Our histology customers process small biopsy tissue in single-use mesh cassettes with a hinged lid. After the baths the lid is thrown away, and the lower part becomes the back of the wax block that is cut and archived.

1. Volume is 5,000,000 a year. Cost must not exceed 5 euro cents each, assembled, tooling excluded.
2. Shut, it must fit baskets, drawers and embedding moulds made for ware 41 x 28.5 x 6 mm overall, and stack at a 6 mm pitch in printers.
3. Without its lid, it must stand a microtome clamp that grips nose and rear 40 mm apart, with up to 60 N.
4. It must hold a sample of 20 x 20 x 3 mm. Fragments 0.45 mm across must stay in without pads; a ball of that size is the gauge.
5. We want at least 240 mm² of open mesh over both faces, so that present processing times hold. It must sink without trapping air.
6. It must bear formalin, ethanol, xylene and 12 hours in wax at 65 °C, then a cold plate at -10 °C.
7. A front label face at 45° must take a 24 x 6 mm print field.
8. A thumb must shut it with under 15 N. Opening must take 3 to 10 N.
9. The lid must open at least 85°, stay where it is left, and come off by hand with under 5 N.
10. Mass must not exceed 3 g, to limit waste and freight.
11. Shut and loaded, it must survive a 1 m drop without opening.
12. Our suppliers cover presswork, wire cloth, die cutting, thermoforming, injection moulding, ultrasonic welding, printing and packing. Their moulders accept no broad plastic wall under 0.8 mm; short lips and ribs may be thinner.

# The design

**What the baths, the clamp and the thumb demand**

Three loads matter. The microtome squeezes the lower part lengthwise with 60 N. The latch must give way to a thumb, yet hold after 12 hours at 65 °C. The mesh must pass liquid and stop a 0.45 mm ball. At 5 cents and five million a year, every extra piece counts.

**Decisions**

1. **Two pieces, with the mesh moulded in.** Wire cloth would give more open area, but two inserts per cassette mean 10 million placements a year, which I don't expect 5 cents to carry. A one-piece cassette with a film hinge saves assembly, but a film as wide as the lid would have to be far thinner than the 0.8 mm our moulders accept in broad walls. So there is a base and a lid, with no pin, spring or glue.

2. **Acetal for both.** Xylene dissolves polystyrene and swells warm polypropylene. Acetal bears all four liquids and 65 °C, and it is springy enough for a moulded latch.

3. **Sharing out 6 mm of height.** From below: a 0.05 mm step, 0.8 mm of floor mesh, 4.05 mm of room, 0.8 mm of lid mesh and a 0.3 mm recess above it. That adds up to 6.0 mm. The lid sits flush in the base's rim, so cassettes stack rim to underside.

4. **Sharing out the length.** The label and its front wall take 6.8 mm, the hinge bay 4.8, a partition 0.9, the tissue room 24, the rear wall 0.9 and the finger bay 2.7: 40.1 mm at the rim. The sides slope 1.5°, which brings the clamped length low down to 40.0 mm. Two rear lugs reach 41 mm. The hinge has its own bay so that large air slots can open there without opening the tissue room.

5. **Openings of 0.41 mm.** They widen to 0.42 mm at the sample, so that the steel posts draw. The diagonal is already 0.58 mm, and a flat sliver could slip through it, but the brief's gauge is a ball.

6. **Mesh pitch set by filling, at the cost of area.** With openings of 0.38 mm, reaching 240 mm² takes 240 / 0.144 = about 1,660 of them. In the floor that leaves webs about 0.4 mm wide and 0.8 mm deep. The floor also feeds the walls, so I don't trust such webs to fill there and keep them close to 0.5 mm; the lid's are close to 0.4 mm. The floor gets four panels of 12 x 14 openings and the lid four of 13 x 15. That is 672 + 780 = 1,452 openings. At 0.38 mm they would give only 210 mm², so they measure 0.41 mm: 1,452 x 0.41² = 244 mm². The thinnest webs are then 0.9 - 0.42 = 0.48 mm in the floor and 0.8 - 0.42 = 0.38 mm in the lid. A trial must show that the webs fill and the openings keep their size.

7. **A rim that closes the joint.** The lid's rim enters the tissue room by 1.1 mm, with 0.2 mm of play at the front and sides and 0.1 mm at the rear. The plate rests on a step outside it. Even with the lid pushed to one side, I work out gaps of about 0.3 mm, below the ball gauge.

8. **A hinge of domes under arches.** Each lid wing carries a dome made to reach 0.33 mm under an arch on the side wall, of which decision 9 leaves at least 0.15 mm. The arch holds the lid down; a saddle under the wing's round heel holds it up. The sockets run out through the floor, so blades form them without side cores. A bevel under each dome lets the lid be pressed straight in, and lets it lever out again past the stop.

9. **Friction at every angle.** Two ribs press each wing in by 0.18 mm. The heels reach far enough to the rear to stay on them even when shut; heels cut back to clear the ribs there would let the lid fall shut from below about 30°. The lid weighs about 1 g with its centre 15 mm from the axis: 0.001 x 9.81 x 15 = 0.15 N mm. I estimate the friction at about 1 N mm, and no less when shut, as the ribs then bear nearer the wings' roots. Hot wax will relax the pressed wings; whether they keep enough friction to hold the lid open after the baths must be tested. The domes give up at most the same 0.18 mm: 0.33 - 0.18 = 0.15 mm stays under the arches.

10. **A stop at 97°.** The lid's top face meets the front wall there. Pushing further levers the domes out, which is how the user removes the lid.

11. **One hook at the rear.** Two side hooks would need about 1.1 mm of width each, from a mesh field that is already short of area. The single hook overlaps its catch by 0.45 mm. On a rigid root, 0.6 mm thick and 2.2 mm above the barb, the strain would be 1.5 x 0.6 x 0.45 / 2.2² = 8%, too much. A window in front of the root frees the plate to bend with the hook; I estimate about 3% at the root. The same window lets steel form the barb.

12. **A barb nearly square to its catch.** The faces lie 5° off square, so friction keeps a push from inside from camming the hook off. Lifting the tab turns the hook's root. The barb clears after about 10° (0.45 mm over 2.6 mm).

13. **A hollow nose.** The 45° label is a 0.9 mm wall over five pockets, tied to the front wall by four ribs. A solid wedge would add mass and sink as it cools. Each pocket opens at the top as a slot, so air leaves.

14. **Clamp load.** The weakest section is at the hinge sockets, where each side wall is about 0.75 mm by 6 mm. I leave out the slotted floor, which helps. Direct stress is 60 / 9 = 7 MPa. The jaw pushes about 2.4 mm below the middle of the wall, which adds 60 x 2.4 / 9 = 16 MPa. The total, 23 MPa, is well under acetal's yield of about 60 MPa.

**Making five million pairs**

- Both pieces are injection moulded, each in its own eight-cavity tool. 5,000,000 / 8 = 625,000 shots; at an assumed 15 s that is 2,600 hours a year.
- Each gate sits where the ribs cross, in a 0.25 mm dimple that keeps its stub below the face.
- Base: the corner blocks are cored from below and vented into the finger bay. The catch's underside is formed through the middle rear vent.
- Lid: notches over the domes make room for the steel that forms them.
- Mesh posts shut against the opposite tool half. They need good venting and an easy-flowing grade.
- No bought parts.

**Putting the lid on**

1. Cool both pieces and check the mesh against a light.
2. Nest the base, open side up.
3. Press the lid straight down until both domes click under their arches.
4. Shut the latch and gauge the height.
5. Pack in stacks.

**Check against the brief**

The model that follows is not ready for release: it is 0.4 g too heavy, its lid can rise 0.2 mm too high, its latch may open too easily in hot wax, and its cost is not yet worked out.

- Volume: met on paper, with one tool for each piece at the assumed cycle.
- Cost of 5 cents: not costed; plastic, machine time and assembly must be priced before release. Two pieces, no inserts and a press-in hinge serve it.
- Envelope: met with the lid fully down, 41 x 28.5 x 6 mm over the lugs, with nothing to spare; missed with it lifted. The latch has 0.1 mm of lift and the hinge, with its domes pressed in, up to 0.2 mm, which makes 6.2 mm. Friction at the hinge, about 1 / 1.3 = 0.8 N, outweighs some 20 cassettes, so a short stack won't press the lid down: the lid must sit at least 0.2 mm lower in the base, which the height of the sample room allows.
- Clamp: length met, 40.0 mm. The side walls hold by calculation, at 23 MPa; the nose and rear edge under the jaws are to be tested.
- Sample room: met. The tightest place is 22.3 x 24.4 mm inside the lid's rim, and 3.65 mm high over the floor ribs.
- Retention of a 0.45 mm ball: met, with openings of 0.42 mm at the sample and gaps of about 0.3 mm.
- Open area: met on paper, 244 mm² against 240. Openings only 0.004 mm narrower would miss it, so the moulding trial decides. The 0.8 mm depth also slows exchange, so processing times need a test.
- Sinking: to be tested. Slots at both ends let air out.
- Baths and cold plate: acetal suits them; 12 hours in wax is to be tested. Strong decalcifying acids attack it and must be ruled out on the pack.
- Label: met, 45°, with a flat about 6.7 mm high across more than 24 mm.
- Shutting: estimated 5.5 N, to be tested.
- Opening: estimated 5.7 N at room temperature, to be tested. In hot wax it drops to a little over half, too close to the 3 N limit to count as met; a wider hook would raise it, and the 10 N limit leaves room for one.
- Lid angle: met, 97°. Staying put: estimated, about 1 N mm of friction against 0.15 N mm of weight at every angle; to be tested, also after the baths and on cassettes that have lain shut in stock, where the pressed wings slowly relax.
- Lid removal: estimated 2 N, to be tested. Still open: a sideways push on the open tab, perhaps as low as 3 N, can unhinge the lid. Either the domes must reach deeper, within the 5 N for removal, or the buyer must say whether this will do.
- Mass: missed, 3.4 g against 3 g. The 0.8 mm mesh is a main cause. Losing 0.4 g means 12% less plastic, and the mesh is already at the moulders' limit: will the buyer take 3.4 g?
- Drop of 1 m: to be tested; the latch is the doubtful point, and after it the domes, with as little as 0.15 mm under their arches. The blow that each must take is to be worked out first.
- Moulders' wall limit: met, with broad walls of 0.8 mm or more. Only low or short stretches, such as the backs of the hinge sockets and the lip round the lid, are thinner.

design.py (build123d, millimetres) builds the pieces and their assembly, and ends with product, the parts list, where each made piece names the folder of its shop programs. Its other words: bodies: what moves as one, the first standing still; joins: how the copies of a body hold; joints: a tree, each at 0 in the pose drawn; holds_by: the pair that keeps a setting, or hand, or load; stops: copies that meet at the end of a range; followers: pushed along until they touch; order: each copy with the way it comes from, and how far; show: about six seconds of the product at work; limbs: a latch, tab or flap that bends as part of its piece; yearly: how many are made in a year; spec: the ratings, loads, sizes and flows of such a product.

FILE: design.py
"""Fine-mesh biopsy cassette: a base and a snap-hinged lid, both moulded in acetal.

Both pieces are drawn shut, about the middle of the nose's lower edge: x runs to the rear, z up.
"""
from math import atan2, copysign, cos, degrees, radians, tan

from build123d import *


# The common cassette outline, which embedding moulds, microtome clamps and printer stacks take
LENGTH, WIDTH, HEIGHT, BODY_LENGTH = 41, 28.5, 6, 40.1
NOSE_HEIGHT, LABEL_ANGLE = 1.1, 45
CREASE_LOW, CREASE_HIGH, NOSE_TAPER = 4.5, 5.5, 0.25
LUG_INNER, LUG_UNDERSIDE, LUG_LAND, LUG_BEVEL = 9.6, 3.5, 1, 0.5
WALL, PLATE = 0.9, 0.8
EDGE_R, NOSE_R, CORNER_R, INSIDE_R = 0.3, 1.5, 0.9, 0.25
DRAFT, SIDE_DRAFT, SHUT_OFF = 1, 1.5, 3

# Mesh, vents and gate of both pieces
OPENING, MESH_MARGIN = 0.41, 0.03
POST_DRAFT = 0.5  # the rated opening is the narrowest, at the outer face
MESH = 0.8
MESH_STEP = 0.05  # the frame stands this far below the mesh
MIDDLE, SPINE = 24.5, 1
VENT_FRONT, VENT_REAR, VENT_PITCH, VENT_COUNT = 9.2, 11.4, 1.54, 16
LID_VENT, FLOOR_VENT = 0.8, 0.65
GATE_DIMPLE, GATE_DEPTH, GATE = 1.7, 0.25, 1.1

# Base
SEAT, SEAT_REAR = HEIGHT - PLATE, 38
SEAT_WIDTH = 27.1
SLOT_FRONT, SLOT_REAR = 5.3, 6
SLOTS = [(-10.9, 4.6), (-6.1, 3.3), (0, 7.2), (6.1, 3.3), (10.9, 4.6)]  # middle and length
HOLLOW_WIDTH = 24.4  # at the front of the hollow under the label
BAY_FRONT = 6.8
BAY_WIDTH = 26.7
ROOM_LENGTH, ROOM_WIDTH = 24, 26.2
ROOM_FRONT, ROOM_REAR = MIDDLE - ROOM_LENGTH / 2, MIDDLE + ROOM_LENGTH / 2
BAY_REAR, REAR_WALL = ROOM_FRONT - WALL, ROOM_REAR + WALL
FLOOR, RIB_TOP, CROSS_RIB = MESH_STEP + MESH, 1.2, 1.4
FLOOR_MESH, FLOOR_PITCH = (12, 14), (0.95, 0.9)
FLOOR_SPACING = (12.4, 13.3)
FINGER_WIDTH, FINGER_FLOOR, RAMP_TOP, RAMP_FOOT = 17.6, 3.5, 38.6, 1
REAR_VENT_Y, REAR_VENT_WIDTH, LATCH_VENT_WIDTH, LATCH_VENT_REAR = 5.8, 3.8, 5, 39.1
LAND = 0.5  # blunts the edge where a vent breaks through the ramp
CORING_Y, CORING_WIDTH = 11.3, 3.4  # corner blocks cored from below
DRAIN_Y, DRAIN_WIDTH = 9.5, 2  # opens the top of each coring into the finger bay
EJECTOR_X, EJECTOR_Y, EJECTOR, EJECTOR_DEPTH = 39.6, 11.5, 2, 0.05
BEAD_X, BEAD_Z, BEAD_LENGTH, BEAD_R, BEAD_HEIGHT = 34, 3.5, 3.4, 0.3, 0.12

# Lid
LID_FRONT, LID_STEP, LID_REAR, TAB_END = 7.9, 12, 37.5, 40.7
LID_PLAY, NECK_WIDTH, TAB_WIDTH = 0.3, 26.3, 16.6
LID_WIDTH = SEAT_WIDTH - LID_PLAY
TAB_R, LID_CORNER_R, LID_FRONT_R = 0.8, 0.4, 0.75
PANEL_LENGTH, PANEL_WIDTH, PANEL_FLOOR, LID_RIB = 10.8, 12, 5.7, 1.1
LID_MESH, LID_PITCH = (13, 15), (0.83, 0.8)
LID_SPACING = (11.7, 12.7)  # keeps the outer openings inside the rim
VENT_RECESS = (9.1, 11.8)  # front and rear
PAD = PANEL_FLOOR - MESH  # underside of the mesh, and of the pad that lands on the partition
PAD_FRONT, CEILING = 8.4, PAD - MESH_STEP
RIM_HEIGHT, RIM, RIM_PLAY, RIM_DRAFT = 1.1, 0.7, 0.2, 8
GUIDE_PLAY = 0.1  # at the rear, where the rim keeps the barb under the catch

# Hinge: a dome on each wing turns freely under an arch on the side wall, and the wing's heel turns over a saddle
PIVOT_X, PIVOT_Z = 9.3, 3.8
WING, WING_SPAN, WING_KNEE, WING_REAR = 0.8, 25.6, 10.7, 11.3
HEEL_R, HEEL_FROM, HEEL_TO, HEEL_PLAY, SADDLE_FRONT = 1.45, 200, 340, 0.05, 9.2
DOME_R, ENGAGEMENT, SIDE_PLAY = 0.7, 0.35, 0.1
DOME_BEVEL, BEVEL_Z = 25, 3.25  # under each dome: it leads in on assembly, and out when the lid is levered past its stop
SOCKET_R, SOCKET_DEPTH, CREST_R, ARCH_R = 0.65, 0.45, 0.8, 1.3  # the arch's flank slopes, so that a dome can't lodge on it
NOTCH_REAR = PIVOT_X + DOME_R + SIDE_PLAY  # the neck is notched over each dome for the steel that forms it
RELIEF, RELIEF_WIDTH = 0.25, 24.8  # bevels the front wall, so that only the lid's edges lever on it
CREST_Y = WING_SPAN / 2 + SIDE_PLAY
SADDLE_WIDTH = WING + SIDE_PLAY  # the saddle joins the arch's leg and the friction rib with no slit
OPEN = 55
FULLY_OPEN = 2 * degrees(atan2(PIVOT_X - BAY_FRONT, HEIGHT - PIVOT_Z))  # past centre; the lid's top meets the front wall

# Friction: each heel reaches far enough to the rear to bear on a round rib at every angle, shut too
BRAKE_X, BRAKE_Z, BRAKE_R = 10.5, 3.3, 0.45
PINCH = 0.2  # a side, drawn as overlap; in truth the wings spring inward

# Latch: the barb lies nearly square under the catch; lifting the tab swings it clear
CATCH, CATCH_Z, CATCH_LAND, HOLD_ANGLE, LEAD_IN = 0.5, 3.15, 0.3, 5, 28
LATCH_PLAY, LATCH_LIFT = 0.05, 0.1
HOOK_ROOT, HOOK_TIP, HOOK_R, BARB_LAND = 0.6, 0.45, 0.3, 0.15
HOOK_END, HOOK_WIDTH, HOOK_TAPER = 2.45, 3.3, 4
WINDOW_WIDTH, WINDOW_R = 4.3, 0.45
BARB_X, BARB_Z = REAR_WALL + LATCH_PLAY, CATCH_Z - LATCH_LIFT
BARB_POINT, HOOK_X = BARB_Z - CATCH * tan(radians(HOLD_ANGLE)), BARB_X + CATCH + LATCH_PLAY

SIDES = (-1, 1)


def slope(angle):
    return tan(radians(angle))


def strip(front, rear, width, y=0, radius=0):
    """A rectangle between two places along the cassette."""
    face = Face.make_rect(rear - front, width, Plane(((front + rear) / 2, y, 0)))
    return face.fillet_2d(radius, face.vertices()) if radius else face


def drafted(outlines, start, end, angle=DRAFT):
    """Outlines drawn from one height to another, narrowing by the draft angle."""
    solids = [Solid.extrude(Pos(Z=start) * face, (0, 0, end - start)) for face in outlines]
    neutral = Plane((0, 0, start), z_dir=(0, 0, copysign(1, end - start)))
    return [solid.draft(solid.faces().filter_by(Axis.Z, reverse=True), neutral, angle) for solid in solids]


def across(profile, width, y=0):
    """A side profile of (x, z) corners, drawn across the cassette."""
    return Solid.extrude(Face(Wire.make_polygon([(x, y - width / 2, z) for x, z in profile])), (0, width, 0))


def add_mesh(count, pitch, spacing, inside, outside):
    """Sets four panels into the piece being built. Each opening has its rated size at the outer face."""
    low = min(inside, outside)
    field = Face.make_rect(*[(n - 1) * step + OPENING + 2 * MESH_MARGIN for n, step in zip(count, pitch)])
    sheet = Solid.extrude(Pos(Z=low) * field, (0, 0, MESH))
    with BuildPart() as panel:
        add(sheet)
        with GridLocations(*pitch, *count):
            add(drafted([Face.make_rect(OPENING, OPENING)], outside, inside, -POST_DRAFT), mode=Mode.SUBTRACT)
    with Locations((MIDDLE, 0)), GridLocations(*spacing, 2, 2):
        add([sheet, *drafted([field], low, low - MESH_STEP, -DRAFT)], mode=Mode.SUBTRACT)
        add(panel.part)


def vent_slots(width):
    with BuildSketch() as slots:
        with Locations(((VENT_FRONT + VENT_REAR) / 2, 0)):
            with GridLocations(0, VENT_PITCH, 1, VENT_COUNT):
                Rectangle(VENT_REAR - VENT_FRONT, width)
            Rectangle(LENGTH, SPINE, mode=Mode.SUBTRACT)
    return slots.faces()


def gate_dimple(face, floor):
    """A dimple that keeps the gate's vestige below the face."""
    return drafted([Pos(MIDDLE, 0) * Face(Wire.make_circle(GATE_DIMPLE / 2))], face, floor, 20)


def nose_hollow():
    """Five pockets under the label, each open at the top as a slot."""
    under = NOSE_HEIGHT - WALL / cos(radians(LABEL_ANGLE))
    roof = [(x, under + x * slope(LABEL_ANGLE)) for x in (WALL, SLOT_FRONT)]
    side_view = across([(WALL - 0.05, 0), *roof, (SLOT_FRONT + 0.02, HEIGHT), (MIDDLE, HEIGHT), (MIDDLE, 0)], WIDTH)
    plan = Face(Wire.make_polygon([(0, -HOLLOW_WIDTH / 2), (SLOT_REAR + WALL, -WIDTH / 2), (SLOT_REAR + WALL, WIDTH / 2), (0, HOLLOW_WIDTH / 2)]))
    pockets = drafted([strip(0, SLOT_REAR, length, y) for y, length in SLOTS], HEIGHT, 0, -DRAFT / 2)
    return [pocket & side_view & drafted([plan], 0, HEIGHT)[0] for pocket in pockets]


def rear_vents():
    """The rear edge, width and middle of each vent in the finger bay."""
    return [(LATCH_VENT_REAR, LATCH_VENT_WIDTH, 0), *[(RAMP_TOP, REAR_VENT_WIDTH, side * REAR_VENT_Y) for side in SIDES]]


def finger_bay():
    """The notch between the corner blocks, whose floor slopes away under the lid's tab, with a land behind each vent."""
    wall = REAR_WALL - (HEIGHT - FINGER_FLOOR) * slope(DRAFT / 2)
    ramp = [(wall, HEIGHT), (REAR_WALL, FINGER_FLOOR), (RAMP_TOP, FINGER_FLOOR), (BODY_LENGTH, RAMP_FOOT), (LENGTH, RAMP_FOOT), (LENGTH + 1, HEIGHT)]
    bay = drafted([strip(MIDDLE, 2 * LENGTH, FINGER_WIDTH)], HEIGHT, 0, SHUT_OFF)[0] & across(ramp, WIDTH)
    fall = (FINGER_FLOOR - RAMP_FOOT) / (BODY_LENGTH - RAMP_TOP)
    for rear, width, y in rear_vents():
        land = FINGER_FLOOR - (rear + LAND - RAMP_TOP) * fall
        bay += drafted([strip(rear - LAND, BODY_LENGTH, width + LAND / 2, y)], land, FINGER_FLOOR, -SHUT_OFF)
    return bay


def arch(radius, lean, y):
    """A round-topped outline about the pivot, on the near side. Its legs spread down to the underside."""
    spread = radius + PIVOT_Z * slope(lean)
    with BuildSketch(Plane.XZ.offset(y)) as outline:
        with BuildLine():
            top = CenterArc((PIVOT_X, PIVOT_Z), radius, 0, 180)
            Polyline(top @ 1, (PIVOT_X - spread, 0), (PIVOT_X + spread, 0), top @ 0)
        make_face()
    return outline.sketch.face()


def sockets():
    """The slots under the arches. They run out through the floor, so that they draw with no undercut."""
    top, back = PIVOT_Z + CREST_R, CREST_Y + SOCKET_DEPTH
    end_view = [(CREST_Y, top), (CREST_Y - top * slope(SHUT_OFF), 0), (back + top * slope(DRAFT / 2), 0), (back, top)]
    slot = Solid.extrude(Face(Wire.make_polygon([(0, -y, z) for y, z in end_view])), (MIDDLE, 0, 0))
    slot &= Solid.extrude(arch(SOCKET_R, SHUT_OFF, 0), (0, -WIDTH, 0))
    return [slot, slot.mirror(Plane.XZ)]


def make_base():
    half = WIDTH / 2
    foot = half - HEIGHT * slope(SIDE_DRAFT)
    label = Plane((0, 0, NOSE_HEIGHT), z_dir=(-slope(LABEL_ANGLE), 0, 1))
    with BuildPart() as base:
        # Body and label face; ahead of a crease the flanks draw in toward the nose
        add(drafted([strip(-(HEIGHT - NOSE_HEIGHT) * slope(SIDE_DRAFT), BODY_LENGTH, WIDTH)], HEIGHT, 0, SIDE_DRAFT))
        low, high, tip = Vector(CREASE_LOW, foot, 0), Vector(CREASE_HIGH, half, HEIGHT), Vector(0, foot - NOSE_TAPER, 0)
        flank = (high - low).cross(tip - low)
        for side in SIDES:
            split(bisect_by=Plane((low.X, side * low.Y, 0), z_dir=(flank.X, side * flank.Y, flank.Z)))
        upright = base.edges().filter_by(lambda e: e.bounding_box().size.Z > HEIGHT / 2).sort_by(Axis.X)
        fillet(upright[:2], NOSE_R)
        fillet(upright[-2:], CORNER_R)
        split(bisect_by=label, keep=Keep.BOTTOM)
        levels = base.faces().sort_by(Axis.Z)
        fillet(set(levels[0].edges() + levels[-1].edges() + base.faces().filter_by(label).edges()), EDGE_R)
        add(nose_hollow(), mode=Mode.SUBTRACT)

        # Rear lugs, bevelled underneath
        with BuildPart(mode=Mode.PRIVATE) as lug:
            add(drafted([strip(SEAT_REAR, LENGTH, half - LUG_INNER, (half + LUG_INNER) / 2)], HEIGHT, LUG_UNDERSIDE, SIDE_DRAFT))
            end = lug.faces().sort_by(Axis.X)[-1]
            chamfer(end.edges().sort_by(Axis.Z)[0], HEIGHT - LUG_LAND - LUG_UNDERSIDE, LUG_BEVEL, reference=end)
            fillet(lug.edges().filter_by(lambda e: e.center().X > BODY_LENGTH and e.bounding_box().size.Z > EDGE_R), CORNER_R)
            fillet(lug.edges().group_by(Axis.Z)[-1].sort_by(Axis.X)[1:], EDGE_R)
        add([lug.part, lug.part.mirror(Plane.XZ)])

        # Lid seat, and the front bay with the hinge's arches, saddles and friction ribs
        add(drafted([strip(BAY_FRONT, SEAT_REAR, SEAT_WIDTH)], HEIGHT, SEAT), mode=Mode.SUBTRACT)
        add(drafted([strip(BAY_FRONT + PLATE * slope(DRAFT), BAY_REAR, BAY_WIDTH)], SEAT, FLOOR), mode=Mode.SUBTRACT)
        add(drafted(vent_slots(FLOOR_VENT), FLOOR, 0), mode=Mode.SUBTRACT)
        with BuildPart(mode=Mode.PRIVATE) as bearing:
            loft([arch(ARCH_R, DRAFT, BAY_WIDTH / 2), arch(CREST_R, DRAFT, CREST_Y)], ruled=True)
            add(drafted([strip(SADDLE_FRONT, BRAKE_X, SADDLE_WIDTH, SADDLE_WIDTH / 2 - CREST_Y)], PIVOT_Z - HEEL_R - HEEL_PLAY, FLOOR, -DRAFT))
            with Locations((BRAKE_X, -(WING_SPAN / 2 - PINCH + BRAKE_R), BRAKE_Z)):
                Sphere(BRAKE_R, arc_size1=0, align=None)
                Cone(BRAKE_R + BRAKE_Z * slope(DRAFT / 2), BRAKE_R, BRAKE_Z, align=(Align.CENTER, Align.CENTER, Align.MAX))
        add([bearing.part, bearing.part.mirror(Plane.XZ)])
        add(sockets(), mode=Mode.SUBTRACT)
        add(across([(BAY_FRONT - RELIEF, HEIGHT), (BAY_FRONT + RELIEF, HEIGHT), (BAY_FRONT + RELIEF, HEIGHT - 2 * RELIEF)], RELIEF_WIDTH), mode=Mode.SUBTRACT)

        # Compartment, its crossing ribs, and a bead in each side wall
        room = drafted([strip(ROOM_FRONT, ROOM_REAR, ROOM_WIDTH)], SEAT, FLOOR)[0]
        add(room.fillet(INSIDE_R, room.edges() - room.edges().group_by(Axis.Z)[-1]), mode=Mode.SUBTRACT)
        add(drafted([strip(VENT_REAR, ROOM_FRONT + INSIDE_R, WING_SPAN + LID_PLAY)], SEAT, PAD), mode=Mode.SUBTRACT)  # the partition ends under the lid's pad
        ribs = [strip(ROOM_FRONT, ROOM_REAR, SPINE), strip(MIDDLE - CROSS_RIB / 2, MIDDLE + CROSS_RIB / 2, ROOM_WIDTH)]
        add(drafted(ribs, FLOOR, RIB_TOP))
        with BuildPart(mode=Mode.PRIVATE) as bead:
            Cylinder(BEAD_R, BEAD_LENGTH, rotation=(0, 90, 0))
            fillet(bead.edges().filter_by(GeomType.CIRCLE), INSIDE_R)
        wall = ROOM_WIDTH / 2 - (SEAT - BEAD_Z) * slope(DRAFT)
        with Locations([(BEAD_X, side * (wall + BEAD_R - BEAD_HEIGHT), BEAD_Z) for side in SIDES]):
            add(bead.part)

        # Finger bay with three vents; the catch overhangs the middle one, and its lead-in bevels the wall's top
        add(finger_bay(), mode=Mode.SUBTRACT)
        add(drafted([strip(REAR_WALL, *vent) for vent in rear_vents()], FINGER_FLOOR, 0, -DRAFT), mode=Mode.SUBTRACT)
        root, edge, shoulder = REAR_WALL - CATCH, REAR_WALL + CATCH, CATCH_Z + CATCH_LAND
        lead_in = [(edge - CATCH_LAND * slope(DRAFT), shoulder), (edge - (SEAT - shoulder) * slope(LEAD_IN), SEAT)]
        catch = across([(root, CATCH_Z - 2 * CATCH * slope(HOLD_ANGLE)), (edge, CATCH_Z), *lead_in, (root, SEAT)], WIDTH)
        add(across([*lead_in, (edge, SEAT)], WIDTH) & drafted([strip(MIDDLE, LENGTH, LATCH_VENT_WIDTH)], SEAT, 0)[0], mode=Mode.SUBTRACT)
        add(catch & drafted([strip(MIDDLE, LENGTH, WINDOW_WIDTH)], SEAT, 0, -DRAFT)[0])

        # Coring of the corner blocks, vented into the finger bay; their ejector marks, gate and mesh
        corings = [strip(REAR_WALL, BODY_LENGTH - WALL, CORING_WIDTH, side * CORING_Y, INSIDE_R) for side in SIDES]
        drains = [strip(REAR_WALL, RAMP_TOP, DRAIN_WIDTH, side * DRAIN_Y) for side in SIDES]
        add(drafted(corings + drains, 0, SEAT - WALL), mode=Mode.SUBTRACT)
        with Locations([(EJECTOR_X, side * EJECTOR_Y, HEIGHT) for side in SIDES]):
            Cylinder(EJECTOR / 2, 2 * EJECTOR_DEPTH, mode=Mode.SUBTRACT)
        add(gate_dimple(0, GATE_DEPTH), mode=Mode.SUBTRACT)
        add_mesh(FLOOR_MESH, FLOOR_PITCH, FLOOR_SPACING, inside=FLOOR, outside=MESH_STEP)
    return base.part


def hook_wedge():
    """The taper of the hook's sides, and of the steel that forms its barb."""
    return drafted([strip(MIDDLE, LENGTH, HOOK_WIDTH)], SEAT, HOOK_END, HOOK_TAPER)[0]


def notches():
    """The room over each dome."""
    face = WING_SPAN / 2 - (SEAT - PIVOT_Z) * slope(DRAFT / 2)
    flanks = drafted([strip(0, MIDDLE, HEIGHT, side * (face + HEIGHT / 2)) for side in SIDES], PIVOT_Z, HEIGHT, -DRAFT / 2)
    return [flank & drafted([strip(0, NOTCH_REAR, WIDTH)], PIVOT_Z, HEIGHT, -SHUT_OFF)[0] for flank in flanks]


def make_lid():
    with BuildPart() as lid:
        # Plate and lift tab; the front edge is rounded to swing past the base's front wall
        with BuildSketch(mode=Mode.PRIVATE) as plate:
            neck = LID_STEP - (LID_WIDTH - NECK_WIDTH) / 2
            widths = [(LID_FRONT, NECK_WIDTH), (neck, NECK_WIDTH), (LID_STEP, LID_WIDTH), (LID_REAR, LID_WIDTH), (LID_REAR, TAB_WIDTH), (TAB_END, TAB_WIDTH)]
            Polygon(*[(x, -w / 2) for x, w in widths], *[(x, w / 2) for x, w in widths[::-1]], align=None)
            fillet(plate.vertices().group_by(Axis.X)[-1], TAB_R)
            fillet(plate.vertices().filter_by_position(Axis.X, neck, LID_REAR), LID_CORNER_R)
        add(drafted(plate.faces(), SEAT, HEIGHT))
        fillet(lid.edges().group_by(Axis.Z)[-1].sort_by(Axis.X)[0], LID_FRONT_R)
        fillet(lid.edges().group_by(Axis.Z)[-1].sort_by(Axis.X)[-1], EDGE_R)

        # Rim that enters the compartment, and a pad that backs the vents and ties the wings to the rim
        add(drafted([strip(PAD_FRONT, ROOM_FRONT + RIM, WING_SPAN)], SEAT, PAD, DRAFT / 2))
        rim, inside = [strip(ROOM_FRONT + RIM_PLAY + t, ROOM_REAR - GUIDE_PLAY - t, ROOM_WIDTH - 2 * (RIM_PLAY + t)) for t in (0, RIM)]
        add(drafted([rim], SEAT, SEAT - RIM_HEIGHT, RIM_DRAFT))
        add(drafted([inside], CEILING, SEAT - RIM_HEIGHT, -DRAFT), mode=Mode.SUBTRACT)

        # Wings, each with a round heel and a dome
        with BuildSketch(Plane.XZ, mode=Mode.PRIVATE) as outline:
            with BuildLine():
                heel = CenterArc((PIVOT_X, PIVOT_Z), HEEL_R, HEEL_FROM, HEEL_TO - HEEL_FROM)
                Polyline(heel @ 1, (WING_KNEE, PIVOT_Z), (WING_REAR, PAD), (WING_REAR, SEAT), (LID_FRONT, SEAT), heel @ 0)
            make_face()
        slabs = drafted([strip(0, MIDDLE, WING, side * (WING_SPAN - WING) / 2) for side in SIDES], SEAT, 0, DRAFT / 2)
        add([slab & extrude(outline.sketch, WIDTH, both=True, mode=Mode.PRIVATE) for slab in slabs])
        add(notches(), mode=Mode.SUBTRACT)
        with BuildPart(mode=Mode.PRIVATE) as dome:
            with Locations((PIVOT_X, DOME_R - CREST_Y - ENGAGEMENT, PIVOT_Z)):
                Sphere(DOME_R, arc_size1=0, rotation=(90, 0, 0), align=None)
            split(bisect_by=Plane((PIVOT_X, -CREST_Y, BEVEL_Z), z_dir=(0, 1, slope(DOME_BEVEL))))
        add([dome.part, dome.part.mirror(Plane.XZ)])

        # Hook with a rounded root, and the round-cornered window over its barb
        throat = BARB_X + CATCH
        stem = [(HOOK_X, SEAT), (HOOK_X + HOOK_ROOT, SEAT), (throat + HOOK_TIP, HOOK_END), (throat - BARB_LAND, HOOK_END),
                (BARB_X + BARB_LAND * slope(SHUT_OFF), BARB_POINT - BARB_LAND), (BARB_X, BARB_POINT), (throat, BARB_Z)]
        add(across(stem, HOOK_WIDTH) & hook_wedge())
        fillet(lid.edges().sort_by_distance((HOOK_X + HOOK_ROOT, 0, SEAT))[0], HOOK_R)
        add(drafted([strip(ROOM_REAR, HOOK_X, WINDOW_WIDTH, radius=WINDOW_R)], SEAT, HEIGHT, -SHUT_OFF), mode=Mode.SUBTRACT)

        # Sunken panels of vents and mesh, and the gate where the ribs cross
        spans = [VENT_RECESS, *[sorted((MIDDLE + s * LID_RIB / 2, MIDDLE + s * (LID_RIB / 2 + PANEL_LENGTH))) for s in SIDES]]
        panels = [strip(*span, PANEL_WIDTH, side * (PANEL_WIDTH + SPINE) / 2) for span in spans for side in SIDES]
        add(drafted(panels, PANEL_FLOOR, HEIGHT, -SHUT_OFF), mode=Mode.SUBTRACT)
        add(drafted(vent_slots(LID_VENT), PAD, PANEL_FLOOR), mode=Mode.SUBTRACT)
        add(gate_dimple(HEIGHT, HEIGHT - GATE_DEPTH), mode=Mode.SUBTRACT)
        add_mesh(LID_MESH, LID_PITCH, LID_SPACING, inside=PAD, outside=PANEL_FLOOR)
    return lid.part


PIVOT = Vector(PIVOT_X, 0, PIVOT_Z)
SWUNG = Pos(PIVOT) * Rot(Y=-OPEN) * Pos(-PIVOT)


def on_lid(x, z):
    """Where a point of the lid's middle plane lies while the lid stands open."""
    return (SWUNG * Pos(x, 0, z)).position


if __name__ == "__main__":
    assembly = Compound(children=[
        Location() * make_base(),  # Base-1
        SWUNG * make_lid(),  # Lid-1
    ])

SHUT, UPRIGHT, STOP = -OPEN, 90 - OPEN, FULLY_OPEN - OPEN
PAIR = ["Lid-1", "Base-1"]
TAB, FLANK = on_lid(TAB_END - EDGE_R, SEAT), [MIDDLE, -WIDTH / 2, HEIGHT / 2]

product = {
    "name": "Fine-mesh biopsy cassette with hinged lid",
    "yearly": 5_000_000,
    "pieces": {
        "Base": {"folder": "base", "material": "acetal (POM)", "finish": "white plastic"},
        "Lid": {"folder": "lid", "material": "acetal (POM)", "finish": "white plastic"},
    },
    "bodies": {"base": ["Base-1"], "lid": ["Lid-1"]},
    "joins": [[*PAIR, "snap"]],
    # Pushed on past the stop, the lid levers its domes out of their arches and comes off; the joint ends at the stop
    "joints": [{"name": "lid", "type": "hinge", "on": "base", "moves": "lid", "at": PIVOT, "axis": [0, -1, 0], "range": [SHUT, STOP], "holds_by": PAIR}],
    "stops": [{"joint": "lid", "at": SHUT, "between": PAIR}, {"joint": "lid", "at": STOP, "between": PAIR}],
    "limbs": [{"name": "hook", "of": "Lid-1", "box": [[ROOM_REAR, -HOOK_WIDTH, 0], [LENGTH, HOOK_WIDTH, SEAT - HOOK_R]],
               "at": on_lid(HOOK_X + HOOK_ROOT / 2, SEAT + PLATE / 2), "axis": [0, -1, 0], "range": [0, 10]}],
    "followers": [{"joint": "hook", "between": ["hook", "Base-1"], "toward": -1}],
    "order": [{"put": ["Base-1"]}, {"put": ["Lid-1"], "from": [0, 0, 1], "travel": HEIGHT}],
    "show": [{"move": {"lid": STOP - 5}, "seconds": 1.2}, {"move": {"lid": SHUT + 6}, "seconds": 2}, {"move": {"lid": SHUT}, "seconds": 1},
             {"move": {"lid": SHUT + 6}, "seconds": 0.8}, {"move": {"lid": 0}, "seconds": 1.2}],
    "spec": {
        "grams": 3.4,
        "size": [LENGTH, WIDTH, None], "celsius": [-10, 65], "range_c": [-10, 65], "drop_mm": 1000,
        "mates": [],  # embedding moulds and microtome clamps take the outline; no labware standard applies
        "wetted": PAIR, "meets": ["water", "formalin", "ethanol", "xylene", "paraffin wax"],
        "acts": [
            {"act": "lift", "mate": "bench", "grip": "Base-1", "at": FLANK, "by": ["weight"],
             "curve": [[0, 0], [1, 0.035], [50, 0.035]], "source": "worked"},
            {"act": "unlatch and swing open", "joint": "lid", "from": SHUT, "to": UPRIGHT, "grip": "Lid-1", "at": TAB, "hold": "Base-1", "by": ["hook", PAIR],
             "curve": [[SHUT, 0], [SHUT + 0.2, 0.03], [SHUT + 0.9, 5.7], [SHUT + 1.1, -1.5], [SHUT + 2.7, 0.03], [UPRIGHT, 0.03]],
             "source": "worked"},
            {"act": "shut and latch", "joint": "lid", "from": UPRIGHT, "to": SHUT, "grip": "Lid-1", "at": on_lid(HOOK_X + HOOK_ROOT, HEIGHT), "hold": "Base-1", "by": ["hook", PAIR],
             "curve": [[UPRIGHT, 0.03], [SHUT + 2.7, 0.03], [SHUT + 0.9, 5.5], [SHUT + 0.8, 1], [SHUT + 0.2, 1], [SHUT + 0.1, 0], [SHUT, 5]],
             "source": "worked"},
            {"act": "swing to the stop", "joint": "lid", "from": UPRIGHT, "to": STOP, "grip": "Lid-1", "at": TAB, "hold": "Base-1", "by": [PAIR],
             "curve": [[UPRIGHT, 0.03], [STOP - 0.5, 0.03], [STOP, 0.5]], "source": "worked"},
            {"act": "lever the lid off", "mate": "the base, from the stop on", "grip": "Lid-1", "at": TAB, "hold": "Base-1", "by": ["domes leaving their arches"],
             "curve": [[0, 0], [4, 0.5], [17, 2], [18, 0.1], [20, 0]], "source": "worked"},
            {"act": "seat on the embedding mould", "mate": "embedding mould", "grip": "Base-1", "at": FLANK, "by": ["molten wax"],
             "curve": [[0, 0], [1.8, 0.1], [2, 1]], "source": "guessed"},
            {"act": "spring clamp", "mate": "microtome cassette clamp", "grip": "Base-1", "at": FLANK, "by": ["the microtome's sprung jaw"],
             "curve": [[0, 0], [0.5, 30], [2, 40]], "source": "guessed"},
        ],
    },
}
